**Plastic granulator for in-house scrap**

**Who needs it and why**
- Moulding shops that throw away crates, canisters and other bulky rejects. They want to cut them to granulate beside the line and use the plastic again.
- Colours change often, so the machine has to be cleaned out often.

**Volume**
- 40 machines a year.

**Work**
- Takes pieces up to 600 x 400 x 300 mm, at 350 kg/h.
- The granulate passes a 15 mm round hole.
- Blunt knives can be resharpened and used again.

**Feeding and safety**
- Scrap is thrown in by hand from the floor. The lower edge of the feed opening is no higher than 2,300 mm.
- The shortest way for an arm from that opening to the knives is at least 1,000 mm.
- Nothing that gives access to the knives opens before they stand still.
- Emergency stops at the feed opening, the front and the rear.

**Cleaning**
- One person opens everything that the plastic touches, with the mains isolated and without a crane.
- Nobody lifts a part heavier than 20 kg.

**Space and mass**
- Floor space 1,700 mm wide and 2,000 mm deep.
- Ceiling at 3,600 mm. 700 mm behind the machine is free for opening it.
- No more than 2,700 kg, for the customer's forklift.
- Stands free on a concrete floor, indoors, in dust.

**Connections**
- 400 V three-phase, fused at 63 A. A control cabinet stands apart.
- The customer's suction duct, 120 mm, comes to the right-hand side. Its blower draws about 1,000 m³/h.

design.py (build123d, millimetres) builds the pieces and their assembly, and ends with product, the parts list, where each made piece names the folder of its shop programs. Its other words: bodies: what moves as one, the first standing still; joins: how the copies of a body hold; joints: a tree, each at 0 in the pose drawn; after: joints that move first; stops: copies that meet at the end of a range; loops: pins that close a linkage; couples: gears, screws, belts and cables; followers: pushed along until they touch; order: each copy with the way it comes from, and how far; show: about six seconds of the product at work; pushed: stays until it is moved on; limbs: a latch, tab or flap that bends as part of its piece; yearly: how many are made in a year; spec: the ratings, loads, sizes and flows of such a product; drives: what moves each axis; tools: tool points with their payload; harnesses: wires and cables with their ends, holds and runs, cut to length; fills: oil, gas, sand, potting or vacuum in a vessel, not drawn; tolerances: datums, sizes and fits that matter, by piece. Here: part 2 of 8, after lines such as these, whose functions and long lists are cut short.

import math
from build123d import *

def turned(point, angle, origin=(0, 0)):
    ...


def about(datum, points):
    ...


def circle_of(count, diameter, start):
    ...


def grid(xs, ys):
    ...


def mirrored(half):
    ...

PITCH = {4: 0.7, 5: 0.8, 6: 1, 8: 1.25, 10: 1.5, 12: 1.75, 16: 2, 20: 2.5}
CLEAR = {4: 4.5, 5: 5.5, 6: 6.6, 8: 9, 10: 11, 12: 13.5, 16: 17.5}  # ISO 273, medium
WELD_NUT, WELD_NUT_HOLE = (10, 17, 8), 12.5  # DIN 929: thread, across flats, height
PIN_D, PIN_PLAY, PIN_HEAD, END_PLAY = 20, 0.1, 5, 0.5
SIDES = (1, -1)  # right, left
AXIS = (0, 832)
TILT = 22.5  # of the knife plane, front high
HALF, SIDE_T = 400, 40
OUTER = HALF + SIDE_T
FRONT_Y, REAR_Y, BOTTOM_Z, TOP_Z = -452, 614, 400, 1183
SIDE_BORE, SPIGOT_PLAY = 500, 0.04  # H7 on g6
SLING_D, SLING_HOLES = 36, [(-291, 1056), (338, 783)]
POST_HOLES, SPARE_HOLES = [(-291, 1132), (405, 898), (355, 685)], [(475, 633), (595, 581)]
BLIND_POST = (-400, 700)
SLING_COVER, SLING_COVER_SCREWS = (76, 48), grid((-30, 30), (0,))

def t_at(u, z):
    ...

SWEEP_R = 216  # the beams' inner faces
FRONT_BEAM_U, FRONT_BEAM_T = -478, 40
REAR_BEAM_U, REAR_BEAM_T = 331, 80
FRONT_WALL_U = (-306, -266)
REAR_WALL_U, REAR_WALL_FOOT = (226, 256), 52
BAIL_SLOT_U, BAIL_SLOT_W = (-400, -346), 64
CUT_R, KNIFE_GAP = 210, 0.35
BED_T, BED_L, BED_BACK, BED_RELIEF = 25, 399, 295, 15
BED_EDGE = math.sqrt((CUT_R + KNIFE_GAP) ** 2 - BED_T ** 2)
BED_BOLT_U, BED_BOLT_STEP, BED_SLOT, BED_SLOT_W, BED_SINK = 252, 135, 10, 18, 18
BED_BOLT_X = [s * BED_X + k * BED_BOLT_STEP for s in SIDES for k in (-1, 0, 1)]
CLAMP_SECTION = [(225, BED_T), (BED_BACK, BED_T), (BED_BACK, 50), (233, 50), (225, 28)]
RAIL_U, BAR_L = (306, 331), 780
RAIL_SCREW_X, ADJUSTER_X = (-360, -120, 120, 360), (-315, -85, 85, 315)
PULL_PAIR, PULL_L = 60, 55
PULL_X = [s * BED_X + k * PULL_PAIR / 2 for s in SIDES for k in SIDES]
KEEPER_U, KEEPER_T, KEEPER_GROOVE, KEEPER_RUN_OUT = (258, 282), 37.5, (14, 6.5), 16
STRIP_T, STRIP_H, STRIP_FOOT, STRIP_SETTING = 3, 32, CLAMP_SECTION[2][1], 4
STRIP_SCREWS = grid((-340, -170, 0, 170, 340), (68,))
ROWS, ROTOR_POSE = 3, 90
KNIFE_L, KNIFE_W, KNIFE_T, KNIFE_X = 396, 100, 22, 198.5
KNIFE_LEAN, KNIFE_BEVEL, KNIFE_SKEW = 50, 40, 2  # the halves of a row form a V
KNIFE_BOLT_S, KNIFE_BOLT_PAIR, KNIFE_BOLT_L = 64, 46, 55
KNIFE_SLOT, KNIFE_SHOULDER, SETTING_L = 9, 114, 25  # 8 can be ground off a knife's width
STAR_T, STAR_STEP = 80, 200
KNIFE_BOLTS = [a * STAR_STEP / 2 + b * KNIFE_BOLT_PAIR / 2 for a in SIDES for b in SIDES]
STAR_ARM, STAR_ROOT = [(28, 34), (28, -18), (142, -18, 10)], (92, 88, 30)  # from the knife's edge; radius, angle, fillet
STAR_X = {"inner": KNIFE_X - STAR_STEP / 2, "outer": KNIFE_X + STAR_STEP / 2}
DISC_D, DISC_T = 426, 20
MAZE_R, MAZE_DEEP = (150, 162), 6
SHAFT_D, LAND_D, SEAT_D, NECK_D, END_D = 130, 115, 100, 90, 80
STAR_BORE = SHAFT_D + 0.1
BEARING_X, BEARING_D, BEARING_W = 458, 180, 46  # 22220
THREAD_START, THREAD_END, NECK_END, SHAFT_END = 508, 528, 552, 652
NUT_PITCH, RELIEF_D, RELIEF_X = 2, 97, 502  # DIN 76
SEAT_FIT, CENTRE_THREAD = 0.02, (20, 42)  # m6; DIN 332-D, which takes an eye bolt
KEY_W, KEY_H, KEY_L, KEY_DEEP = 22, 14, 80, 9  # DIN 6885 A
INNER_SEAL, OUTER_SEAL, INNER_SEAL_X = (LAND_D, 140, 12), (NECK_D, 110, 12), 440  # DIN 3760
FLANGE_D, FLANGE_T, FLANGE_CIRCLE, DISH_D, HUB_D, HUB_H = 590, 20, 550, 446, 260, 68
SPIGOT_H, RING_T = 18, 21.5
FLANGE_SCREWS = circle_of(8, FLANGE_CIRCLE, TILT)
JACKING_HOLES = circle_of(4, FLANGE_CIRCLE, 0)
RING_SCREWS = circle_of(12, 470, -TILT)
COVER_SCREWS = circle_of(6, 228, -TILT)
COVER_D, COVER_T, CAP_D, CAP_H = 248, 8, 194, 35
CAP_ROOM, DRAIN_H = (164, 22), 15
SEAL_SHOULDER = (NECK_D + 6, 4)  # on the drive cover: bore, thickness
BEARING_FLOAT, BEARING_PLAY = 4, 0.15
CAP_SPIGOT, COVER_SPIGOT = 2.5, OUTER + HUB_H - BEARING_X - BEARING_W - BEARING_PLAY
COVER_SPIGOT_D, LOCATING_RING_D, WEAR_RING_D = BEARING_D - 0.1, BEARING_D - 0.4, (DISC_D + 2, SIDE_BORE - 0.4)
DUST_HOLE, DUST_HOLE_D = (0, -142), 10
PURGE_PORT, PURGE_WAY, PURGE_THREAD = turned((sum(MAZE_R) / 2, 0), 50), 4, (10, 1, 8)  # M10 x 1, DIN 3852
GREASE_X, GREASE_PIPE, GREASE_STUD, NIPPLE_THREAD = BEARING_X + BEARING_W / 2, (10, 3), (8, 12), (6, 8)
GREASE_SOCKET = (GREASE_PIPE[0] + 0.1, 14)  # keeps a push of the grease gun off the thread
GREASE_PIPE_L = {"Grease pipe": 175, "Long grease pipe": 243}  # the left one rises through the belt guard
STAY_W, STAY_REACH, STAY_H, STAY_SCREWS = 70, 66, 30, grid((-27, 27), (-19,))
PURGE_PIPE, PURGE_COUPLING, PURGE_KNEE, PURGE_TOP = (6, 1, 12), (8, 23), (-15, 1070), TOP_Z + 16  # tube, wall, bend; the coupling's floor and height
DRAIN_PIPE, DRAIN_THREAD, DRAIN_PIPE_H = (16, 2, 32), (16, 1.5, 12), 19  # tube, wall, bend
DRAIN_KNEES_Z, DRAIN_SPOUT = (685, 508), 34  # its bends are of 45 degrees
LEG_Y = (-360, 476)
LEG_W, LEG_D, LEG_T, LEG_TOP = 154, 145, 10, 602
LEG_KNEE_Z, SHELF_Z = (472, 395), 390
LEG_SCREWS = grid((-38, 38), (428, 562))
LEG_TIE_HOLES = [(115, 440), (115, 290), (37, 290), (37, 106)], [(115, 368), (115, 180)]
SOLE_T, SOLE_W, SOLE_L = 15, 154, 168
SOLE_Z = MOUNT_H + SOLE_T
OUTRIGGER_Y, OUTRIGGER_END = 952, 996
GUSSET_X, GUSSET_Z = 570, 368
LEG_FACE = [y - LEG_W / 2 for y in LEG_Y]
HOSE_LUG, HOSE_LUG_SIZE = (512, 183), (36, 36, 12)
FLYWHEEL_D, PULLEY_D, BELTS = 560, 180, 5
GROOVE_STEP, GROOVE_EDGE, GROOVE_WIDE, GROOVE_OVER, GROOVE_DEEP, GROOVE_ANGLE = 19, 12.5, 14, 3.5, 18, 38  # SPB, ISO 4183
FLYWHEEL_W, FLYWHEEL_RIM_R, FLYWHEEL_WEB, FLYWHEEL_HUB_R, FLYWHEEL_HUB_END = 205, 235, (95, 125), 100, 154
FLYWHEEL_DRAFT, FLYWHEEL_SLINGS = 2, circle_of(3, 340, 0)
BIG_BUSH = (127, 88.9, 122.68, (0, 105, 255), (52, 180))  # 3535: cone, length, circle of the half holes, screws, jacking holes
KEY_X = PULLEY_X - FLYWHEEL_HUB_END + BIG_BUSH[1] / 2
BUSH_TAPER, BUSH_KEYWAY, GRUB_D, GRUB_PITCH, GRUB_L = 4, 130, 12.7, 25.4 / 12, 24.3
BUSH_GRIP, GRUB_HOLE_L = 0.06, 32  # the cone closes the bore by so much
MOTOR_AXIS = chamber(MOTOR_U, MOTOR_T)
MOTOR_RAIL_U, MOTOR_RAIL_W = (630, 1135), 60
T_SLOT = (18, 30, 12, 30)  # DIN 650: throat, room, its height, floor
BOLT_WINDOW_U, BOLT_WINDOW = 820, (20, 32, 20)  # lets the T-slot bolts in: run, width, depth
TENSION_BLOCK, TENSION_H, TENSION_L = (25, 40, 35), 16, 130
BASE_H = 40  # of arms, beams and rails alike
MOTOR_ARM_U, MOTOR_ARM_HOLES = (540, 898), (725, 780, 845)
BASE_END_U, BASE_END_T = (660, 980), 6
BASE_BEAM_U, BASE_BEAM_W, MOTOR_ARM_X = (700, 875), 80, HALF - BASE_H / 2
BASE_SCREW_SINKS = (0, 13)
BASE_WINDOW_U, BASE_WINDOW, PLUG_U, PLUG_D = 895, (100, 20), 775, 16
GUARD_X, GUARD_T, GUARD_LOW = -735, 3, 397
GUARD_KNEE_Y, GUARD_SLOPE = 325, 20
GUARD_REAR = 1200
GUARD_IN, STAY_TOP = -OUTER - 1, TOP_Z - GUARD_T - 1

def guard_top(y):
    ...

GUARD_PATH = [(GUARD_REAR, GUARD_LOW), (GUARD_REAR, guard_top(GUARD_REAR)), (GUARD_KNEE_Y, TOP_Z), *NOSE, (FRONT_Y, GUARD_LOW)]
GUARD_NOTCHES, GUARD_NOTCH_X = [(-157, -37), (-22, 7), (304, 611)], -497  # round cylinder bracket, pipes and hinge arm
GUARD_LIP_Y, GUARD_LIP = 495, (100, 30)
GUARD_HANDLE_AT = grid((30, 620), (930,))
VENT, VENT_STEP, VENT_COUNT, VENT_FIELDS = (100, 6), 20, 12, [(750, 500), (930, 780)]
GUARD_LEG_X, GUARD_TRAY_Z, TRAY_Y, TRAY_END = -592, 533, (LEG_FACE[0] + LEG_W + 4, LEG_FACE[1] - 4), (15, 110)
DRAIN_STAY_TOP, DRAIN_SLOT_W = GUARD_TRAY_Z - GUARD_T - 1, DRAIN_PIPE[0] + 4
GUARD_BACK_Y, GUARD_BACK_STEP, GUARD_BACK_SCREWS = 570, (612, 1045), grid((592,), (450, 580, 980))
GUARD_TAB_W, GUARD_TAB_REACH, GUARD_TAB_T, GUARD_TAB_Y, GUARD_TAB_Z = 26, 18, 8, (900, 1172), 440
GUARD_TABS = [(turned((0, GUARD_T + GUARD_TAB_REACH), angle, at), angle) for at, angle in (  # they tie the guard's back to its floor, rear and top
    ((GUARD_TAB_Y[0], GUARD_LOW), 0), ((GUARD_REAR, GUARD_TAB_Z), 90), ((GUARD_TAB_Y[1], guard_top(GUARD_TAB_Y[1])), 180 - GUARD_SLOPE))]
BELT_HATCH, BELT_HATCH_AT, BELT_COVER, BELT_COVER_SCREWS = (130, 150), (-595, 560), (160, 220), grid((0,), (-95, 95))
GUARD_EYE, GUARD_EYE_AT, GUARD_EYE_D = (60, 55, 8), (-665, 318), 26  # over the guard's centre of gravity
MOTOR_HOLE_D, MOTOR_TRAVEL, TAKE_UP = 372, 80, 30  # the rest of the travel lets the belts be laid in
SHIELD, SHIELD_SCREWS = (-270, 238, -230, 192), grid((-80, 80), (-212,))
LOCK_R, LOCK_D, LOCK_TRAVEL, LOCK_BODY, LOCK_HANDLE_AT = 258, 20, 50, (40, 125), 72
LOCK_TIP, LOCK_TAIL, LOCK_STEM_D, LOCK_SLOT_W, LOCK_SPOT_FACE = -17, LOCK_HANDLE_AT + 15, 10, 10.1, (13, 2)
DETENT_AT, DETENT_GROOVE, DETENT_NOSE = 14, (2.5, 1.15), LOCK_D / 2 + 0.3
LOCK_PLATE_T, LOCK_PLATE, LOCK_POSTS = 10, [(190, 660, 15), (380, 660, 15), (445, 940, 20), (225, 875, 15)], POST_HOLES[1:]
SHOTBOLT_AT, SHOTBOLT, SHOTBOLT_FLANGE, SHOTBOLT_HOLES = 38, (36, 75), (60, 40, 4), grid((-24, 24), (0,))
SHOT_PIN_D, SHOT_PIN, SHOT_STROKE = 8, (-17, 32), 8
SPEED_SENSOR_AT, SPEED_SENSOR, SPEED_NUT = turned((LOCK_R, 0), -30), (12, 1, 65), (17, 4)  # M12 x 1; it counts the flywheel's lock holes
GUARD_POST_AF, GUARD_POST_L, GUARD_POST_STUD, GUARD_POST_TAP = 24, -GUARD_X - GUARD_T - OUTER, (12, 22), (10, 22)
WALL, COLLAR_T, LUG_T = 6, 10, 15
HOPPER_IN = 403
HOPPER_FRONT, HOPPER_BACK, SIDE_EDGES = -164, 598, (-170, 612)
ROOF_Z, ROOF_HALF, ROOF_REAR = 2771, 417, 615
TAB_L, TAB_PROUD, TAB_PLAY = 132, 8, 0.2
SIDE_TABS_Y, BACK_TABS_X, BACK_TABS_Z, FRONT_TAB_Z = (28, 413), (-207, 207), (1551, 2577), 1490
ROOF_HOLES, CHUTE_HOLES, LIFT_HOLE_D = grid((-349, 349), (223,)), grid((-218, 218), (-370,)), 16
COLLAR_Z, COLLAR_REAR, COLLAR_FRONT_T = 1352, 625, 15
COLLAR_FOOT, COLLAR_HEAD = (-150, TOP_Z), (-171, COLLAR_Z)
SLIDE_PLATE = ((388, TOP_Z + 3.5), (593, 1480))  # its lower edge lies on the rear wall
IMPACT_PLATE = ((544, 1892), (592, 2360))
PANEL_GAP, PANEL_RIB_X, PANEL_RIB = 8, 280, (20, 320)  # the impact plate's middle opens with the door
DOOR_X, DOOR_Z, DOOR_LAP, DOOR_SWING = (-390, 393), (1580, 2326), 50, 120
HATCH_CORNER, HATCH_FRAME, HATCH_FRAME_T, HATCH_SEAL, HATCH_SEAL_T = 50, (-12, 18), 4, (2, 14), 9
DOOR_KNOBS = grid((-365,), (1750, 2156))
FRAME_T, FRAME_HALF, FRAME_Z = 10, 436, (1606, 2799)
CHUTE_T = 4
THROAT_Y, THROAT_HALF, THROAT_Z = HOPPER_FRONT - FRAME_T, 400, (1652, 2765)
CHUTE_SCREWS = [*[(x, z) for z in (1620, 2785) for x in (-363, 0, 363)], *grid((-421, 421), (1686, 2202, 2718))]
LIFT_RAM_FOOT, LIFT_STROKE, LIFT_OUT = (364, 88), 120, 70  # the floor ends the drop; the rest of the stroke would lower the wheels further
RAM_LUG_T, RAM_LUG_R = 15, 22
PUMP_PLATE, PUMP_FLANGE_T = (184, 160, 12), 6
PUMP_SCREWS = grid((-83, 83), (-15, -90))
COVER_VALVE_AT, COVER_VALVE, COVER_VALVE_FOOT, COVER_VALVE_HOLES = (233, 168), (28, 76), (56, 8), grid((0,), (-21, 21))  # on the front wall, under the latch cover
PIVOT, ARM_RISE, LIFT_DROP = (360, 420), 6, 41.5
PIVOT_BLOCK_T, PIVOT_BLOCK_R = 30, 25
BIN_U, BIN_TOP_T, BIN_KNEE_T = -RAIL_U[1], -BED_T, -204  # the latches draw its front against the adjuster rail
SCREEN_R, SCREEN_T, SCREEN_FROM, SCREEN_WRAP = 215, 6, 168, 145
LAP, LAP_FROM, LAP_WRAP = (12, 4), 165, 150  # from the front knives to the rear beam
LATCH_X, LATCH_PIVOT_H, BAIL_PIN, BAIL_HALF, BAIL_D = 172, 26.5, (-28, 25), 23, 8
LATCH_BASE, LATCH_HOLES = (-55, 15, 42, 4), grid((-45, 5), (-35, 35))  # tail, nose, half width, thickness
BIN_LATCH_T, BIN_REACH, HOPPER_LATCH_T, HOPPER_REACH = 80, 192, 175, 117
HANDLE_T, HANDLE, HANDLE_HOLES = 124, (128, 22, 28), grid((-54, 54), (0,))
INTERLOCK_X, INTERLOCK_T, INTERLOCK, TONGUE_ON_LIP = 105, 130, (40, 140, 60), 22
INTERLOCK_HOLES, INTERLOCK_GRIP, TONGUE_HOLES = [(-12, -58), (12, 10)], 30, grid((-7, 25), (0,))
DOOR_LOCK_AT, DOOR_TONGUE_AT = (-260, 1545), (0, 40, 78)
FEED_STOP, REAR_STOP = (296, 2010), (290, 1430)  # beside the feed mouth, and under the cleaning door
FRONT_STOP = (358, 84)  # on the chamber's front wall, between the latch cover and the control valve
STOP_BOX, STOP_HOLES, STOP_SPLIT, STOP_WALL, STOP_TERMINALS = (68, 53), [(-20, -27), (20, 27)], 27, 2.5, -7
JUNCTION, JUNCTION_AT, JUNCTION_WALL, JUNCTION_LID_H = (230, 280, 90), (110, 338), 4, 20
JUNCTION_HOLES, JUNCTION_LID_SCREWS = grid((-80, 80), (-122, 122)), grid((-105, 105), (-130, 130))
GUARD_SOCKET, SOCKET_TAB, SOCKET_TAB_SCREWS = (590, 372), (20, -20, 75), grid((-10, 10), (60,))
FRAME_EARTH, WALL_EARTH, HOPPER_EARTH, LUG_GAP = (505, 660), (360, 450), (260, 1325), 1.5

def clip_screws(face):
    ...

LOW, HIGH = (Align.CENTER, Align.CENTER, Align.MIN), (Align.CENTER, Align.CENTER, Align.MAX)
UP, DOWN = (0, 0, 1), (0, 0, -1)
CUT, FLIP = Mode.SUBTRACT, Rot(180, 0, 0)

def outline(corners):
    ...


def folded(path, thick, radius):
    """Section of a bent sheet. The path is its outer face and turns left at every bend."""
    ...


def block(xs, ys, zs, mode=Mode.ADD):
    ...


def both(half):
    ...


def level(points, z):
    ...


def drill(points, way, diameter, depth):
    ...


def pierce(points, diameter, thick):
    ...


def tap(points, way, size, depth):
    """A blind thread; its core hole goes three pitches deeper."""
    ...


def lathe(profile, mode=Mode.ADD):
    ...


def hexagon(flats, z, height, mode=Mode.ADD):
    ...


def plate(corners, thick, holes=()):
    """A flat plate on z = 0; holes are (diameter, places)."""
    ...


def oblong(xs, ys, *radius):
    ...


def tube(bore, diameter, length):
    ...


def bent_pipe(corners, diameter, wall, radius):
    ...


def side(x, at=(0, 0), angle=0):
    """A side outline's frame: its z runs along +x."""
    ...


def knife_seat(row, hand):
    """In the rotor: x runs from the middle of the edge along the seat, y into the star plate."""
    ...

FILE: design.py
def knife_beam(back, thick, slots=(), clips=()):
    """The knives lie on y = 0; x runs outward from the rotor's axis."""
    with BuildPart() as beam:
        block((SWEEP_R - thick / 2, back), (-thick, 0), both(HALF))
        Cylinder(SWEEP_R, 2 * HALF, mode=CUT)
        bolts = [(BED_BOLT_U, -thick, x) for x in BED_BOLT_X]
        drill(bolts, (0, 1, 0), CLEAR[16], thick)
        drill(bolts, (0, 1, 0), 26, BED_SINK)
        tap([(sum(RAIL_U) / 2, 0, x) for x in RAIL_SCREW_X], (0, -1, 0), 10, 20)
        for u, x in clips:
            tap([(-u, -thick, x)], (0, 1, 0), 5, 10)
        for x in slots:
            with BuildSketch(Plane.XZ):
                with Locations((-sum(BAIL_SLOT_U) / 2, x)):
                    RectangleRounded(BAIL_SLOT_U[1] - BAIL_SLOT_U[0], BAIL_SLOT_W, 8)
            extrude(amount=thick, mode=CUT)
    return beam.part


def make_front_beam():
    return knife_beam(-FRONT_BEAM_U, FRONT_BEAM_T, both(LATCH_X), clip_screws("beam"))


def make_rear_beam():
    return knife_beam(REAR_BEAM_U, REAR_BEAM_T)


def wall_section(us, foot):
    """Its top edge is milled level with the side plates."""
    return outline(about((us[0], foot), [(us[0], foot), (us[1], foot), (us[1], t_at(us[1], TOP_Z)), (us[0], t_at(us[0], TOP_Z))]))


def make_front_wall():
    with BuildPart() as wall:
        extrude(wall_section(FRONT_WALL_U, FRONT_BEAM_T), HALF, both=True)
        tap([(0, HOPPER_LATCH_T + t - FRONT_BEAM_T, x) for t, x in LATCH_HOLES], (1, 0, 0), 6, 14)
        tap([(0, INTERLOCK_T + t - FRONT_BEAM_T, INTERLOCK_X + x) for x, t in INTERLOCK_HOLES], (1, 0, 0), 5, 12)
        tap([(0, t - FRONT_BEAM_T, x) for x, t in clip_screws("front")], (1, 0, 0), 5, 10)
        tap([(0, COVER_VALVE_AT[1] + t - FRONT_BEAM_T, COVER_VALVE_AT[0] + x) for x, t in COVER_VALVE_HOLES], (1, 0, 0), 6, 14)
        tap([(0, t - FRONT_BEAM_T, x) for x, t in (turned(p, -90, FRONT_STOP) for p in STOP_HOLES)], (1, 0, 0), 4, 9)
    return wall.part


def make_rear_wall():
    with BuildPart() as wall:
        extrude(wall_section(REAR_WALL_U, REAR_WALL_FOOT), HALF, both=True)
        back = REAR_WALL_U[1] - REAR_WALL_U[0]
        tap([(back, JUNCTION_AT[1] + t - REAR_WALL_FOOT, JUNCTION_AT[0] + x) for x, t in JUNCTION_HOLES], (-1, 0, 0), 6, 14)
        tap([(back, t - REAR_WALL_FOOT, x) for x, t in clip_screws("wall")], (-1, 0, 0), 5, 10)
        tap([(back, t - REAR_WALL_FOOT, x) for x, t in STRIP_SCREWS], (-1, 0, 0), 6, 14)
        tap([(back, WALL_EARTH[1] - REAR_WALL_FOOT, WALL_EARTH[0])], (-1, 0, 0), 8, 15)
    return wall.part


def make_latch_block():
    return plate(oblong(LATCH_BASE[:2], both(LATCH_BASE[2] + 4)), FRONT_WALL_U[0] - BIN_U, [(6, LATCH_HOLES)])


def make_motor_arm():
    start = MOTOR_ARM_U[0]
    with BuildPart() as arm:
        block((0, MOTOR_ARM_U[1] - start), both(BASE_H / 2), both(BASE_H / 2))
        drill([(u - start, 0, -BASE_H / 2) for u in MOTOR_ARM_HOLES], UP, 12, BASE_H)
        drill([(u - start, BASE_H / 2, 0) for u in BASE_BEAM_U], (0, -1, 0), CLEAR[12], BASE_H)
        drill([(BASE_BEAM_U[1] - start, -BASE_H / 2, 0)], (0, 1, 0), 20, BASE_SCREW_SINKS[1])
    return arm.part


def make_bed_knife():
    heel = BED_EDGE + BED_T * math.tan(math.radians(BED_RELIEF))
    with BuildPart() as knife:
        extrude(outline(about((BED_BOLT_U, 0), [(heel, 0), (BED_BACK, 0), (BED_BACK, BED_T), (BED_EDGE, BED_T)])), BED_L / 2, both=True)
        with BuildSketch(Plane.XZ):  # the slots make up for regrinding
            with Locations((BED_SLOT / 2 - 1, 0)):
                with GridLocations(1, BED_BOLT_STEP, 1, 3):
                    SlotCenterToCenter(BED_SLOT, BED_SLOT_W)
        extrude(amount=-BED_T, mode=CUT)
        tap([(BED_BACK - BED_BOLT_U, BED_T / 2, x) for x in both(PULL_PAIR / 2)], (-1, 0, 0), 10, 22)
    return knife.part


def make_clamp_bar():
    with BuildPart() as bar:
        extrude(outline(about((BED_BOLT_U, BED_T), CLAMP_SECTION)), HALF - 1, both=True)
        drill([(0, 0, x) for x in BED_BOLT_X], (0, 1, 0), 16, CLAMP_SECTION[2][1])
    return bar.part


def make_front_clamp_bar():
    """The grooves in its ends ride on the keeper screws, which carry it and the knives while the knife screws are out."""
    (wide, deep), run, plain = KEEPER_GROOVE, KEEPER_U[1] - CLAMP_SECTION[0][0], make_clamp_bar()
    with BuildPart() as bar:
        add(plain)
        with BuildSketch(Plane.XZ.offset(BED_T - KEEPER_T)):
            with Locations(grid([KEEPER_U[1] - BED_BOLT_U - run / 2], both(HALF - 1 - deep + KEEPER_RUN_OUT))):
                SlotCenterToCenter(run, 2 * KEEPER_RUN_OUT)
        extrude(amount=wide / 2, both=True, mode=CUT)
    return bar.part


def make_cover_strip():
    """Set down onto the rear clamp bar, it shuts the slit under the rear wall."""
    with BuildPart() as strip:
        block(both(HALF - 1), (0, STRIP_H), (0, STRIP_T))
        with BuildSketch():
            with Locations(*about((0, STRIP_FOOT), STRIP_SCREWS)):
                SlotCenterToCenter(STRIP_SETTING, CLEAR[6], rotation=90)
        extrude(amount=STRIP_T, mode=CUT)
    return strip.part


def make_adjuster_rail():
    """Each knife is set between two screws that push it and two that pull it."""
    wide = RAIL_U[1] - RAIL_U[0]
    with BuildPart() as rail:
        block((0, wide), (0, BED_T), both(BAR_L / 2))
        screws = [(wide / 2, BED_T, x) for x in RAIL_SCREW_X]
        drill(screws, (0, -1, 0), CLEAR[10], BED_T)
        drill(screws, (0, -1, 0), 18, 11)
        drill([(0, BED_T / 2, x) for x in ADJUSTER_X], (1, 0, 0), 12, wide)
        drill([(0, BED_T / 2, x) for x in PULL_X], (1, 0, 0), CLEAR[10], wide)
    return rail.part


# ---- Rotor and bearings
def shaft_flank():
    """From the drive end to the other. Each seal land begins with a lead-in."""
    body, land, seat, neck, end = SHAFT_D / 2, LAND_D / 2, (SEAT_D + SEAT_FIT) / 2, NECK_D / 2, END_D / 2
    disc, crest, relief = HALF + DISC_T, SEAT_D / 2, RELIEF_D / 2
    half = [(body, disc - 1), (body - 1, disc), (land, disc, 2), (land, BEARING_X - 4), (land - 1.2, BEARING_X), (seat, BEARING_X, 1.6), (seat, RELIEF_X - 1.5),
            (relief, RELIEF_X), (relief, THREAD_START - 1.5), (crest, THREAD_START), (crest, THREAD_END - 2), (crest - 2, THREAD_END)]
    drive_end = [(neck, THREAD_END, 2), (neck, NECK_END - 4), (neck - 1.2, NECK_END), (end, NECK_END, 3), (end, SHAFT_END - 2), (end - 2, SHAFT_END)]
    return [*[(p[0], -p[1], *p[2:]) for p in reversed(half + drive_end)], *half]


def make_rotor_shaft():
    with BuildPart() as shaft:
        lathe([(0, -SHAFT_END), *shaft_flank(), (0, THREAD_END)])
        with BuildSketch(Plane.YZ.offset(END_D / 2 - KEY_DEEP)):
            with Locations((0, KEY_X)):
                SlotOverall(KEY_L, KEY_W, rotation=90)
        extrude(amount=KEY_DEEP, mode=CUT)
        tap([(0, 0, -SHAFT_END)], UP, *CENTRE_THREAD)
        tap([(0, 0, THREAD_END)], DOWN, *CENTRE_THREAD)
    return shaft.part


def star_corners():
    arm = [*[turned(p, 90 + KNIFE_LEAN, (CUT_R, 0)) for p in STAR_ARM], turned((STAR_ROOT[0], 0, STAR_ROOT[2]), STAR_ROOT[1])]
    return [turned(p, row * 360 / ROWS) for row in range(ROWS) for p in arm]


def star_plate(hand, place):
    """The knife seats are milled after welding."""
    with BuildPart() as star:
        extrude(outline(star_corners()), STAR_T / 2, both=True)
        Cylinder(STAR_BORE / 2, STAR_T, mode=CUT)
        with Locations(*[Pos(0, 0, -hand * STAR_X[place]) * knife_seat(row, hand) for row in range(ROWS)]):
            block((0, KNIFE_SHOULDER), (-2 * KNIFE_T, 0), both(KNIFE_L / 2), CUT)
            bolts = [z for z in KNIFE_BOLTS if abs(hand * (KNIFE_X - STAR_X[place]) + z) < STAR_T / 2]
            tap([(KNIFE_BOLT_S, 0, z) for z in bolts], (0, 1, 0), 16, 32)
    return star.part


def make_right_inner_star():
    return star_plate(1, "inner")


def make_right_outer_star():
    return star_plate(1, "outer")


def make_left_inner_star():
    return star_plate(-1, "inner")


def make_left_outer_star():
    return star_plate(-1, "outer")


def make_end_disc():
    with BuildPart() as disc:
        lathe(oblong((STAR_BORE / 2, DISC_D / 2), (0, DISC_T)))
        lathe(oblong(MAZE_R, (DISC_T - MAZE_DEEP, DISC_T)), CUT)  # labyrinth
    return disc.part


def make_rotor_knife():
    """New or reground, it is set in a gauge by the two screws in its back, whose heads then bear on the stars' shoulders."""
    with BuildPart() as knife:
        extrude(outline([(0, 0), (KNIFE_W, 0), (KNIFE_W, -KNIFE_T), (KNIFE_T / math.tan(math.radians(KNIFE_BEVEL)), -KNIFE_T)]), KNIFE_L / 2, both=True)
        with BuildSketch(Plane.XZ):
            with Locations(*grid((KNIFE_BOLT_S + KNIFE_SLOT / 2 - 1,), KNIFE_BOLTS)):
                SlotCenterToCenter(KNIFE_SLOT, CLEAR[16])
        extrude(amount=KNIFE_T, mode=CUT)
        tap([(KNIFE_W, -KNIFE_T / 2, z) for z in both(STAR_STEP / 2)], (-1, 0, 0), 8, 20)
    return knife.part


def housing_flank():
    """From the labyrinth's face round to the cover's."""
    spigot = (SIDE_BORE - SPIGOT_PLAY) / 2
    maze = oblong((MAZE_R[0] + 2, MAZE_R[1] - 2), (-SPIGOT_H - MAZE_DEEP, -SPIGOT_H))
    return [maze[3], *maze[:3], (spigot - 1, -SPIGOT_H), (spigot, 2 - SPIGOT_H), (spigot, 0), (FLANGE_D / 2, 0), (FLANGE_D / 2, FLANGE_T, 2),
            (DISH_D / 2, FLANGE_T, 2), (DISH_D / 2, 0, 4), (HUB_D / 2, 0, 4), (HUB_D / 2, HUB_H, 2)]


def housing_bore():
    """Seats for the bearing and the seal, each with its lead-in."""
    bearing, seal, neck = BEARING_D / 2, INNER_SEAL[1] / 2, LAND_D / 2 + 1.5
    shoulder, floor = BEARING_X - BEARING_FLOAT - OUTER, INNER_SEAL_X - OUTER
    return [(bearing + 1, HUB_H), (bearing, HUB_H - 1), (bearing, shoulder), (seal + 0.6, shoulder), (seal, shoulder - 1.5), (seal, floor), (neck, floor), (neck, -SPIGOT_H)]


def make_bearing_housing():
    purge, pitch, stud = PURGE_THREAD
    with BuildPart() as housing:
        lathe([*housing_flank(), *housing_bore()])
        pierce(FLANGE_SCREWS, CLEAR[12], FLANGE_T)
        drill(level(FLANGE_SCREWS, FLANGE_T), DOWN, 20, 6)
        pierce(JACKING_HOLES, 12, FLANGE_T)  # M12 screws draw housing and bearing off; a hoist ring in the top one carries them
        drill(level(RING_SCREWS, FLANGE_T), DOWN, CLEAR[8], FLANGE_T + SPIGOT_H)
        drill(level(RING_SCREWS, FLANGE_T), DOWN, 15, FLANGE_T)
        drill(level([DUST_HOLE], 0), DOWN, DUST_HOLE_D, SPIGOT_H)  # what passes the labyrinth falls out here
        drill(level([PURGE_PORT], 0), DOWN, purge, stud + 2 * pitch)
        drill(level([PURGE_PORT], 0), DOWN, purge - pitch, stud + 6 * pitch)
        drill(level([PURGE_PORT], 0), DOWN, PURGE_WAY, SPIGOT_H + MAZE_DEEP)  # for blowing the labyrinth out
        tap(level(COVER_SCREWS, HUB_H), DOWN, 8, 16)
        drill([(0, HUB_D / 2, GREASE_X - OUTER)], (0, -1, 0), *GREASE_SOCKET)
        drill([(0, HUB_D / 2, GREASE_X - OUTER)], (0, -1, 0), 4, (HUB_D - BEARING_D) / 2 + 1)
        tap([(0, HUB_D / 2, GREASE_X - OUTER)], (0, -1, 0), GREASE_STUD[0], GREASE_SOCKET[1] + 15)
    return housing.part


def make_locating_ring():
    """Fills the room behind the left bearing, in which the right one floats."""
    return tube(CAP_ROOM[0], LOCATING_RING_D, BEARING_FLOAT)


def make_wear_ring():
    with BuildPart() as ring:
        lathe(oblong([d / 2 for d in WEAR_RING_D], (0, RING_T)))
        tap(level(RING_SCREWS, RING_T), DOWN, 8, 14)
    return ring.part


def make_lap_strip():
    """On the wear ring, it carries the screen's face on over the edge of the bin's side."""
    wide, thick = LAP
    with BuildPart() as strip:
        revolve(Plane.XZ * outline(oblong((SCREEN_R, SCREEN_R + thick), (0, wide))), Axis.Z, LAP_WRAP)
    return strip.part


def cover_flank(spigot, high):
    """From the spigot's end round to the crown."""
    r = COVER_SPIGOT_D / 2
    return [(r - 0.5, -spigot), (r, 0.5 - spigot), (r, 0), (COVER_D / 2, 0), (COVER_D / 2, COVER_T, 1), (CAP_D / 2, COVER_T, 2), (CAP_D / 2, high, 7)]


def seal_seat():
    """From the lead-in to the crown. The seal goes in from the bearing's side, against a shoulder."""
    seat, (bore, thick) = OUTER_SEAL[1] / 2, SEAL_SHOULDER
    return [(seat + 0.5, CAP_ROOM[1]), (seat, CAP_ROOM[1] + 1), (seat, CAP_H), (bore / 2, CAP_H), (bore / 2, CAP_H + thick)]


def cover_body(spigot, high):
    lathe([(0, -spigot), *cover_flank(spigot, high), (0, high)])
    drill([(0, 0, -spigot)], UP, CAP_ROOM[0], spigot + CAP_ROOM[1])
    pierce(COVER_SCREWS, CLEAR[8], COVER_T)


def make_bearing_cap():
    """This bearing floats."""
    with BuildPart() as cap:
        cover_body(CAP_SPIGOT, CAP_H)
        drill([(0, -CAP_D / 2, DRAIN_H)], (0, 1, 0), 8, (CAP_D - CAP_ROOM[0]) / 2 + 1)  # lets old grease out
    return cap.part


def make_drive_cover():
    """This bearing locates the rotor."""
    size, pitch, stud = DRAIN_THREAD
    with BuildPart() as cover:
        cover_body(COVER_SPIGOT, CAP_H + SEAL_SHOULDER[1])
        lathe([(0, CAP_ROOM[1]), *seal_seat(), (0, CAP_H + SEAL_SHOULDER[1])], CUT)
        drill([(0, -CAP_D / 2, DRAIN_PIPE_H)], (0, 1, 0), size, stud + pitch)
        drill([(0, -CAP_D / 2, DRAIN_PIPE_H)], (0, 1, 0), size - pitch, stud + 6 * pitch)
    return cover.part


def drain_way():
    """From the drive cover's underside, down between housing and flywheel, and out of the guard."""
    mouth, across = AXIS[1] - CAP_D / 2, OUTER + HUB_H + DRAIN_PIPE_H - GREASE_X
    upper, lower = (z - mouth for z in DRAIN_KNEES_Z)
    return [(0, 0, DRAIN_THREAD[2]), (0, 0, upper), (across, 0, upper - across), (across, 0, lower), (across - DRAIN_SPOUT, 0, lower - DRAIN_SPOUT)]


def make_drain_pipe():
    """It stays open, so that fresh grease pushes the old out under the belt guard."""
    return bent_pipe(drain_way(), *DRAIN_PIPE)


def purge_way():
    """From the left housing's purge port, up between housing and flywheel, and out of the guard."""
    across, (y, z) = OUTER - GREASE_X, about((-PURGE_PORT[0], AXIS[1] + PURGE_PORT[1]), [PURGE_KNEE])[0]
    return [(-PURGE_COUPLING[0], 0, 0), (across, 0, 0), (across, y, z), (across, y, z + PURGE_TOP - PURGE_KNEE[1])]


def make_purge_pipe():
    return bent_pipe(purge_way(), *PURGE_PIPE)


def stud_flank(size, length):
    """A threaded end below z = 0, from its chamfer to its relief."""
    r, root, pitch = size / 2, size / 2 - 0.75 * PITCH[size], PITCH[size]
    return [(root, -length), (r, r - root - length), (r, -math.ceil(2 * pitch)), (root, -math.ceil(2 * pitch)), (root, 0)]


def grease_pipe(length):
    r, bore = (d / 2 for d in GREASE_PIPE)
    with BuildPart() as pipe:
        lathe([(bore, -GREASE_STUD[1]), *stud_flank(*GREASE_STUD), (r, 0), (r, length), (bore, length)])
        tap([(0, 0, length)], DOWN, *NIPPLE_THREAD)
    return pipe.part


def make_grease_pipe():
    return grease_pipe(GREASE_PIPE_L["Grease pipe"])


def make_long_grease_pipe():
    return grease_pipe(GREASE_PIPE_L["Long grease pipe"])


def stay_angle():
    extrude(folded([(0, -STAY_H), (0, 0), (-STAY_REACH, 0)], GUARD_T, GUARD_T), STAY_W / 2, both=True)
    drill([(0, z, y) for y, z in STAY_SCREWS], (-1, 0, 0), CLEAR[5], GUARD_T)


def make_pipe_stay():
    """Steadies the long grease pipe and the purge pipe, and shuts their notch in the guard from below."""
    with BuildPart() as stay:
        stay_angle()
        for y, pipe in ((0, GREASE_PIPE), (PURGE_KNEE[0], PURGE_PIPE)):
            drill([(OUTER - GREASE_X, 0, -y)], (0, -1, 0), CLEAR[pipe[0]], GUARD_T)
    return stay.part


def make_drain_stay():
    """Its fork takes the drain pipe, and shuts the pipe's slot in the guard from below."""
    with BuildPart() as stay:
        stay_angle()
        with BuildSketch(Plane.XZ):
            SlotCenterPoint((-STAY_REACH, 0), (OUTER - GREASE_X, 0), CLEAR[DRAIN_PIPE[0]])
        extrude(amount=GUARD_T, mode=CUT)
    return stay.part


# ---- Legs
def make_leg_web():
    return plate(oblong(both(LEG_W / 2 - LEG_T), (0, LEG_TOP - SOLE_Z)), LEG_T, [(CLEAR[16], about((0, SOLE_Z), LEG_SCREWS))])


def leg_cheek(knee, holes):
    corners = [(0, SOLE_Z), (LEG_D, SOLE_Z), (LEG_D, knee), (LEG_T, LEG_TOP), (0, LEG_TOP)]
    return plate(about((0, SOLE_Z), corners), LEG_T, [(10, about((0, SOLE_Z), holes))])


def make_front_leg_cheek():
    return leg_cheek(LEG_KNEE_Z[0], LEG_TIE_HOLES[0])


def make_rear_leg_cheek():
    return leg_cheek(LEG_KNEE_Z[1], LEG_TIE_HOLES[1])


def make_leg_shelf():
    return plate(oblong((0, LEG_D - 2 * LEG_T), both(LEG_W / 2 - LEG_T)), LEG_T)


def make_front_sole():
    return plate(oblong(both(SOLE_W / 2), both(SOLE_L / 2), 4), SOLE_T, [(CLEAR[16], [(0, 0)])])


def make_rear_sole():
    return plate(oblong(both(SOLE_W / 2), (-SOLE_L / 2, OUTRIGGER_END - LEG_Y[1]), 4), SOLE_T, [(CLEAR[16], [(0, 0), (0, OUTRIGGER_Y - LEG_Y[1])])])


def make_outrigger_gusset():
    long = OUTRIGGER_END - LEG_Y[1] - LEG_W / 2 - 8
    return plate([(0, 0), (long, 0), (long, 5), (0, GUSSET_Z - SOLE_Z)], LEG_T)


def leg_lug(pin, radius, thick):
    reach = LEG_FACE[1] - pin[0]
    return plate([(-radius, -radius, radius - 1), (reach, -radius), (reach, radius), (-radius, radius, radius - 1)], thick, [(PIN_D, [(0, 0)])])


def make_pivot_block():
    return leg_lug(PIVOT, PIVOT_BLOCK_R, PIVOT_BLOCK_T)


def make_cylinder_lug():
    return leg_lug(LIFT_RAM_FOOT, RAM_LUG_R, RAM_LUG_T)


def make_hose_lug():
    wide, long, thick = HOSE_LUG_SIZE
    return plate(mirrored([(wide / 2, 0), (wide / 2, -long, 6)]), thick, [(thick, [(0, -long / 2)])])


def make_pump_plate():
    wide, high, thick = PUMP_PLATE
    return plate(oblong(both(wide / 2), (-high, 0), 3), thick, [(8, PUMP_SCREWS)])


# ---- Belt drive
def belt_groove(radius, z, deep):
    flank = math.tan(math.radians(GROOVE_ANGLE / 2))
    top, foot = GROOVE_WIDE / 2 + GROOVE_OVER * flank, GROOVE_WIDE / 2 - (deep - GROOVE_OVER) * flank
    rim = radius + GROOVE_OVER
    return [(rim, z - top), (rim, z + top), (rim - deep, z + foot), (rim - deep, z - foot)]


def cut_grooves(diameter):
    for k in range(BELTS):
        lathe(belt_groove(diameter / 2, GROOVE_EDGE + k * GROOVE_STEP, GROOVE_DEEP), CUT)


def bush_seat(face):
    """A taper bush's frame in its hub, keyway toward y."""
    return Pos(0, 0, face) * FLIP * Rot(0, 0, -90 - BUSH_KEYWAY)


def half_holes(bush, angles):
    return [turned((bush[2] / 2, 0), angle) for angle in angles]


def bush_cone(bush, mode, hole_depth=GRUB_HOLE_L):
    diameter, long, _, screws, jacks = bush
    Cone(diameter / 2, diameter / 2 - long * math.tan(math.radians(BUSH_TAPER)), long, align=LOW, mode=mode)
    pierce(half_holes(bush, screws + jacks), GRUB_D, hole_depth)


def flywheel_dish(web, hub, rim):
    """One side between hub and rim, as cast."""
    draft = math.tan(math.radians(FLYWHEEL_DRAFT))
    return [(FLYWHEEL_HUB_R - abs(hub - web) * draft, hub), (FLYWHEEL_HUB_R, web, 12), (FLYWHEEL_RIM_R, web, 12), (FLYWHEEL_RIM_R + abs(rim - web) * draft, rim)]


def flywheel_rim():
    rim = FLYWHEEL_D / 2 + GROOVE_OVER
    return [(rim - 1, 0), (rim, 1), (rim, FLYWHEEL_W - 2), (rim - 2, FLYWHEEL_W)]

def make_flywheel():
    hub = FLYWHEEL_HUB_END - BIG_BUSH[1]
    with BuildPart() as wheel:
        lathe([(0, hub), *flywheel_dish(FLYWHEEL_WEB[0], hub, 0), *flywheel_rim(),
               *flywheel_dish(FLYWHEEL_WEB[1], FLYWHEEL_HUB_END, FLYWHEEL_W)[::-1], (0, FLYWHEEL_HUB_END)])
        cut_grooves(FLYWHEEL_D)
        with Locations(bush_seat(FLYWHEEL_HUB_END)):
            bush_cone(BIG_BUSH, CUT)
        pierce(FLYWHEEL_SLINGS, SLING_D, FLYWHEEL_W)
        drill(level(circle_of(2 * ROWS, 2 * LOCK_R, 0), FLYWHEEL_W), DOWN, LOCK_D + 2, 28)  # for the rotor lock
    return wheel.part


def make_base_beam():
    with BuildPart() as beam:
        Box(BASE_BEAM_W, BASE_H, 2 * (HALF - BASE_END_T - 1))
        drill([(0, -BASE_H / 2, x) for x in both(MOTOR_ARM_X)], (0, 1, 0), 12, BASE_H)
    return beam.part


def make_base_end():
    with BuildPart() as end:
        extrude(outline(about((PLUG_U, 0), oblong(BASE_END_U, both(BASE_H / 2), 2))), BASE_END_T)
        with BuildSketch():
            with Locations((BASE_WINDOW_U - PLUG_U, 0)):
                RectangleRounded(*BASE_WINDOW, 3)
            Circle(PLUG_D / 2)
        extrude(amount=BASE_END_T, mode=CUT)
    return end.part


def make_motor_rail():
    throat, room, high, floor = T_SLOT
    span = (0, MOTOR_RAIL_U[1] - MOTOR_RAIL_U[0])
    with BuildPart() as rail:
        block(span, (-BASE_H, 0), both(MOTOR_RAIL_W / 2))
        block(span, (-floor, 0), both(throat / 2), CUT)
        block(span, (-floor, high - floor), both(room / 2), CUT)
        with BuildSketch(Plane.XZ):
            with Locations((BOLT_WINDOW_U - MOTOR_RAIL_U[0], 0)):
                SlotCenterToCenter(*BOLT_WINDOW[:2])
        extrude(amount=BOLT_WINDOW[2], mode=CUT)
    return rail.part


def make_tension_block():
    thick, wide, high = TENSION_BLOCK
    return plate(oblong(both(wide / 2), (0, high)), thick, [(16, [(0, TENSION_H)])])


# ---- Belt guard
def make_guard_side():
    corners = [GUARD_PATH[0], *[(*p, 2 * GUARD_T) for p in GUARD_PATH[1:-1]], GUARD_PATH[-1]]
    holes = [(CLEAR[10], about(AXIS, [*POST_HOLES, BLIND_POST])), (LOCK_D + 2, [(LOCK_R, 0)]),
             (CLEAR[12], [SPEED_SENSOR_AT]), (CLEAR[5], about(AXIS, clip_screws("guard"))),
             (CLEAR[6], about(AXIS, [turned(p, 0, at) for at in GUARD_HANDLE_AT for p in HANDLE_HOLES]))]
    sheet = plate(about(AXIS, corners), GUARD_T, holes)
    with BuildPart() as wall:
        add(sheet)
        with BuildSketch():  # cooling air for the belts; too narrow for a finger, ISO 13857
            with Locations(*about(AXIS, VENT_FIELDS)):
                with GridLocations(VENT_STEP, 1, VENT_COUNT, 1):
                    SlotOverall(*VENT, rotation=90)
        extrude(amount=GUARD_T, mode=CUT)
    return wall.part


def belt_hatch():
    """On the band's sloping top, over the middle of the belts' span."""
    return Pos(*BELT_HATCH_AT, guard_top(BELT_HATCH_AT[1])) * Rot(-GUARD_SLOPE, 0, 0)


def make_guard_band():
    start = GUARD_X + GUARD_T
    top = side(start, AXIS).inverse() * belt_hatch()
    with BuildPart() as band:
        extrude(folded(about(AXIS, GUARD_PATH), GUARD_T, GUARD_T), GUARD_IN - start)
        for span in GUARD_NOTCHES:  # their ends stand square to the sheet
            ends = [turned((0, way * 30), -GUARD_SLOPE * (y > GUARD_KNEE_Y), (y, min(TOP_Z, guard_top(y)))) for y, way in oblong(span, SIDES)]
            extrude(Plane.XY.offset(GUARD_NOTCH_X - start) * outline(about(AXIS, ends)), GUARD_IN - GUARD_NOTCH_X, mode=CUT)
        extrude(top * outline(oblong(*(both(size / 2) for size in BELT_HATCH), 10)), 2 * GUARD_T, both=True, mode=CUT)
        with Locations(top):
            drill(level(BELT_COVER_SCREWS, GUARD_T), DOWN, CLEAR[8], 3 * GUARD_T)
    return band.part


def make_belt_cover():
    """Shuts the hatch through which the belts' tension is tried."""
    return plate(oblong(*(both(size / 2) for size in BELT_COVER), 10), GUARD_T, [(CLEAR[8], BELT_COVER_SCREWS)])


def make_guard_tab():
    r = GUARD_TAB_W / 2
    return plate(mirrored([(r, -GUARD_TAB_REACH), (r, r, r - 1)]), GUARD_TAB_T, [(8, [(0, 0)])])


def make_guard_eye():
    wide, high, thick = GUARD_EYE
    return plate(mirrored([(wide / 2, 0), (wide / 2, high, wide / 2 - 1)]), thick, [(GUARD_EYE_D, [(0, high / 2)])])


def make_guard_lip():
    """Hangs under the band, where the hinge arm's sling hole would open into the guard."""
    return plate(oblong((0, GUARD_LIP[0]), (-GUARD_LIP[1], 0)), GUARD_T)


def make_sling_hole_cover():
    """Shuts a sling hole of the left side plate from the guard's side."""
    return plate(oblong(*(both(size / 2) for size in SLING_COVER), 8), GUARD_T, [(CLEAR[5], SLING_COVER_SCREWS)])


def make_guard_floor():
    start, inner, front, rear = GUARD_X + GUARD_T, GUARD_IN - GUARD_T, FRONT_Y + GUARD_T, GUARD_REAR - GUARD_T
    legs, shelf, room = (LEG_FACE[0] - 3, LEG_FACE[1] + LEG_W + 3), LEG_T - OUTER - LEG_D - 3, LEG_W / 2 - LEG_T - 3
    tongues = [p for y in LEG_Y for p in ((GUARD_LEG_X, y - room), (shelf, y - room), (shelf, y + room), (GUARD_LEG_X, y + room))]
    corners = [(start, front), (inner, front), (inner, legs[0]), (GUARD_LEG_X, legs[0]), *tongues, (GUARD_LEG_X, legs[1]), (inner, legs[1]), (inner, rear), (start, rear)]
    return plate(about((start, 0), corners), GUARD_T, [(CLEAR[5], about((start, 0), clip_screws("floor")))])


def make_guard_tray():
    """Shuts the guard between the legs, above the lift arm."""
    high = GUARD_TRAY_Z - GUARD_LOW
    with BuildPart() as tray:
        extrude(folded([(GUARD_IN - GUARD_LEG_X, high), (0, high), (0, 0)], GUARD_T, GUARD_T), TRAY_Y[1] - TRAY_Y[0])
        with BuildSketch(Plane.XZ.offset(-high)):
            SlotCenterPoint((GUARD_IN - GUARD_LEG_X, TRAY_Y[1]), (-GREASE_X - GUARD_LEG_X, TRAY_Y[1]), DRAIN_SLOT_W)
        extrude(amount=GUARD_T, mode=CUT)
    return tray.part


def make_tray_end():
    high = GUARD_TRAY_Z - GUARD_LOW - GUARD_T
    return plate([(0, 0), (TRAY_END[0], 0), (TRAY_END[1], high), (0, high, GUARD_T + 1)], GUARD_T)


def make_guard_back():
    rear, drop = GUARD_REAR - GUARD_T - 1, GUARD_T + 1.5
    step, top = GUARD_BACK_STEP
    corners = [(GUARD_BACK_Y, GUARD_LOW), (rear, GUARD_LOW), (rear, guard_top(rear) - drop, 5), (step, guard_top(step) - drop), (step, top), (GUARD_BACK_Y, top)]
    with BuildPart() as back:
        extrude(outline(about(MOTOR_AXIS, corners)), GUARD_T)
        with BuildSketch():
            with Locations(turned((TAKE_UP - MOTOR_TRAVEL / 2, 0), -TILT)):
                SlotCenterToCenter(MOTOR_TRAVEL, MOTOR_HOLE_D, rotation=-TILT)
        extrude(amount=GUARD_T, mode=CUT)
        pierce(about(MOTOR_AXIS, [*GUARD_BACK_SCREWS, *[at for at, _ in GUARD_TABS]]), CLEAR[8], GUARD_T)
        pierce([turned(p, -TILT) for p in SHIELD_SCREWS], CLEAR[5], GUARD_T)
    return back.part


def make_guard_shield():
    """Slides with the motor over the slot in the guard's back."""
    front, rear, low, high = SHIELD
    with BuildPart() as shield:
        extrude(outline([(front, low, 100), (rear, low, 100), (rear, high, high), (front, high, high)]), GUARD_T)
        with BuildSketch():
            Circle(MOTOR_HOLE_D / 2 - 2)
            with Locations(*about((TAKE_UP - MOTOR_TRAVEL / 2, 0), SHIELD_SCREWS)):
                SlotCenterToCenter(MOTOR_TRAVEL, CLEAR[5])
        extrude(amount=GUARD_T, mode=CUT)
    return shield.part


def make_guard_post():
    with BuildPart() as post:
        hexagon(GUARD_POST_AF, 0, GUARD_POST_L)
        lathe([(0, -GUARD_POST_STUD[1]), *stud_flank(*GUARD_POST_STUD), (0, 0)])
        tap([(0, 0, GUARD_POST_L)], DOWN, *GUARD_POST_TAP)
    return post.part


def make_lock_plate():
    """Leads the rotor lock's load past the guard's sheet into two of its posts."""
    holes = [(CLEAR[10], about(AXIS, LOCK_POSTS)), (LOCK_D + 2, [(LOCK_R, 0)]), (SPEED_SENSOR[0], [SPEED_SENSOR_AT])]
    return plate(about(AXIS, LOCK_PLATE), LOCK_PLATE_T, holes)


def make_lock_housing():
    wide, long = LOCK_BODY
    with BuildPart() as housing:
        Box(wide, wide, long, align=LOW)
        pierce([(0, 0)], LOCK_D, long)
        with BuildSketch(Plane.XZ):
            with Locations((0, LOCK_HANDLE_AT - LOCK_TRAVEL / 2)):
                SlotCenterToCenter(LOCK_TRAVEL, LOCK_SLOT_W, rotation=90)
        extrude(amount=-wide / 2, mode=CUT)
        drill([(-wide / 2, 0, SHOTBOLT_AT)], (1, 0, 0), CLEAR[SHOT_PIN_D], wide / 2)
        drill([(-wide / 2, 0, SHOTBOLT_AT + z) for z, _ in SHOTBOLT_HOLES], (1, 0, 0), 4, wide / 2)
        drill([(0, -wide / 2, DETENT_AT)], (0, 1, 0), 8, wide / 2)
    return housing.part


def lock_bolt_flank():
    r = (LOCK_D - PIN_PLAY) / 2
    return [(r - 3, LOCK_TIP), (r, LOCK_TIP + 5), (r, LOCK_TAIL - 1), (r - 1, LOCK_TAIL)]


def make_lock_bolt():
    """The plunger's ball drops into a groove at each end of the travel, and the shotbolt into the cross hole of the withdrawn bolt."""
    radius, deep = DETENT_GROOVE
    with BuildPart() as bolt:
        lathe([(0, LOCK_TIP), *lock_bolt_flank(), (0, LOCK_TAIL)])
        with Locations((0, 0, DETENT_AT), (0, 0, DETENT_AT + LOCK_TRAVEL)):
            Torus((LOCK_D - PIN_PLAY) / 2 - deep + radius, radius, mode=CUT)
        drill([(0, LOCK_D / 2, LOCK_HANDLE_AT)], (0, -1, 0), 8, LOCK_D)
        drill([(0, LOCK_D / 2, LOCK_HANDLE_AT)], (0, -1, 0), *LOCK_SPOT_FACE)
        drill([(-LOCK_D / 2, 0, SHOTBOLT_AT)], (1, 0, 0), CLEAR[SHOT_PIN_D], LOCK_D)
    return bolt.part


def make_socket_tab():
    half, low, high = SOCKET_TAB
    return plate(oblong(both(half), (low, high), 5), GUARD_T, [(16.2, [(0, 0)]), (CLEAR[5], SOCKET_TAB_SCREWS)])


# ---- Hopper
def tabs(centres, edge, reach):
    return [p for c in centres for p in ((c - TAB_L / 2, edge), (c - TAB_L / 2, edge + reach), (c + TAB_L / 2, edge + reach), (c + TAB_L / 2, edge))]


def make_hopper_side():
    seat = HOPPER_FRONT + FRAME_T
    corners = [COLLAR_FOOT, (SIDE_EDGES[0], COLLAR_Z), (SIDE_EDGES[0], FRAME_Z[0]), (seat, FRAME_Z[0]), (seat, ROOF_Z),
               *tabs(SIDE_TABS_Y, ROOF_Z, WALL + TAB_PROUD), (SIDE_EDGES[1], ROOF_Z), (SIDE_EDGES[1], TOP_Z)]
    with BuildPart() as wall:
        extrude(outline(about((0, TOP_Z), corners)), WALL)
        with Locations(*[(HOPPER_BACK + WALL / 2, z - TOP_Z) for z in BACK_TABS_Z]):
            Box(WALL + TAB_PLAY, TAB_L + TAB_PLAY, WALL, align=LOW, mode=CUT)
        with Locations((HOPPER_FRONT + FRAME_T / 2, FRONT_TAB_Z - TOP_Z)):
            Box(FRAME_T + TAB_PLAY, TAB_L + TAB_PLAY, WALL, align=LOW, mode=CUT)
    return wall.part


def hatch(inset):
    """The cleaning hatch's opening, or a line so far inside it."""
    lap = DOOR_LAP + inset
    return outline(about((0, TOP_Z), oblong((DOOR_X[0] + lap, DOOR_X[1] - lap), (DOOR_Z[0] + lap, DOOR_Z[1] - lap), HATCH_CORNER - inset)))


def make_hopper_back():
    edge = [(x, z) for z, x in tabs(BACK_TABS_Z, HOPPER_IN, WALL + TAB_PROUD)]
    half = [(HOPPER_IN, TOP_Z), *edge, (HOPPER_IN, ROOF_Z), *tabs(BACK_TABS_X[1:], ROOF_Z, WALL + TAB_PROUD)[::-1]]
    with BuildPart() as wall:
        extrude(outline(about((0, TOP_Z), mirrored(half))), WALL)
        extrude(hatch(0), WALL, mode=CUT)
        pierce(about((0, TOP_Z), DOOR_KNOBS), WELD_NUT_HOLE, WALL)
        for (x, z), holes, size in ((DOOR_LOCK_AT, INTERLOCK_HOLES, 5), (REAR_STOP, STOP_HOLES, 4)):
            pierce([(x + across, z + up - TOP_Z) for up, across in holes], size, WALL)
        pierce(about((0, TOP_Z), clip_screws("hopper")), 5, WALL)
    return wall.part


def hatch_ring(insets, thick):
    with BuildPart() as ring:
        extrude(hatch(insets[0]), thick)
        extrude(hatch(insets[1]), thick, mode=CUT)
    return ring.part


def make_hatch_frame():
    """Behind the opening, it forms a rebate for the seal."""
    return hatch_ring(HATCH_FRAME, HATCH_FRAME_T)


def make_hatch_seal():
    """Drawn free; the shut door squeezes it to the wall's thickness."""
    return hatch_ring(HATCH_SEAL, HATCH_SEAL_T)


def throat_frame(corners, hole):
    with BuildPart() as frame:
        extrude(outline(about((0, THROAT_Z[0]), corners)), FRAME_T)
        block(both(THROAT_HALF - CHUTE_T), (0, THROAT_Z[1] - THROAT_Z[0]), (0, FRAME_T), CUT)
        pierce(about((0, THROAT_Z[0]), CHUTE_SCREWS), hole, FRAME_T)
    return frame.part


def make_hopper_front():
    edge = [(x, z) for z, x in tabs([FRONT_TAB_Z], HOPPER_IN, WALL + TAB_PROUD)]
    return throat_frame(mirrored([(HOPPER_IN, COLLAR_Z + 2), *edge, (HOPPER_IN, FRAME_Z[0]), (FRAME_HALF, FRAME_Z[0]), (FRAME_HALF, FRAME_Z[1])]), 8)


def make_hopper_roof():
    with BuildPart() as roof:
        block(both(ROOF_HALF), (HOPPER_FRONT + FRAME_T, ROOF_REAR), (0, WALL))
        with Locations(*grid(both(HOPPER_IN + WALL / 2), SIDE_TABS_Y)):
            Box(WALL + TAB_PLAY, TAB_L + TAB_PLAY, WALL, align=LOW, mode=CUT)
        with Locations(*grid(BACK_TABS_X, (HOPPER_BACK + WALL / 2,))):
            Box(TAB_L + TAB_PLAY, WALL + TAB_PLAY, WALL, align=LOW, mode=CUT)
        pierce(ROOF_HOLES, LIFT_HOLE_D, WALL)
    return roof.part


def make_collar_side():
    return plate(about((0, TOP_Z), [COLLAR_FOOT, (COLLAR_REAR, TOP_Z), (COLLAR_REAR, COLLAR_Z), COLLAR_HEAD]), COLLAR_T)


def cross_plate(length, thick, holes=()):
    return plate(oblong(both(HOPPER_IN), (0, length)), thick, holes)


def make_collar_front():
    return cross_plate(math.dist(COLLAR_FOOT, COLLAR_HEAD), COLLAR_FRONT_T)


def make_collar_back():
    return cross_plate(COLLAR_Z - TOP_Z, COLLAR_T, [(5, about((0, TOP_Z), clip_screws("collar"))), (8, about((0, TOP_Z), [HOPPER_EARTH]))])


def make_slide_plate():
    return cross_plate(math.dist(*SLIDE_PLATE), WALL)


def hatch_on_slope(inset):
    """The hatch frame's opening on the impact plate, or a line so far inside it."""
    return Pos(0, TOP_Z - IMPACT_PLATE[0][1]) * hatch(HATCH_FRAME[1] + inset)


def make_impact_plate():
    sheet = cross_plate(math.dist(*IMPACT_PLATE), WALL)
    with BuildPart() as border:
        add(sheet)
        extrude(hatch_on_slope(0), WALL, mode=CUT)
    return border.part


def make_impact_panel():
    """It swings out with the door, which clears the whole hatch and turns the struck face to the cleaner."""
    sheet = cross_plate(math.dist(*IMPACT_PLATE), WALL)
    with BuildPart() as panel:
        add(sheet)
        extrude(hatch_on_slope(PANEL_GAP), WALL, mode=Mode.INTERSECT)
    return panel.part
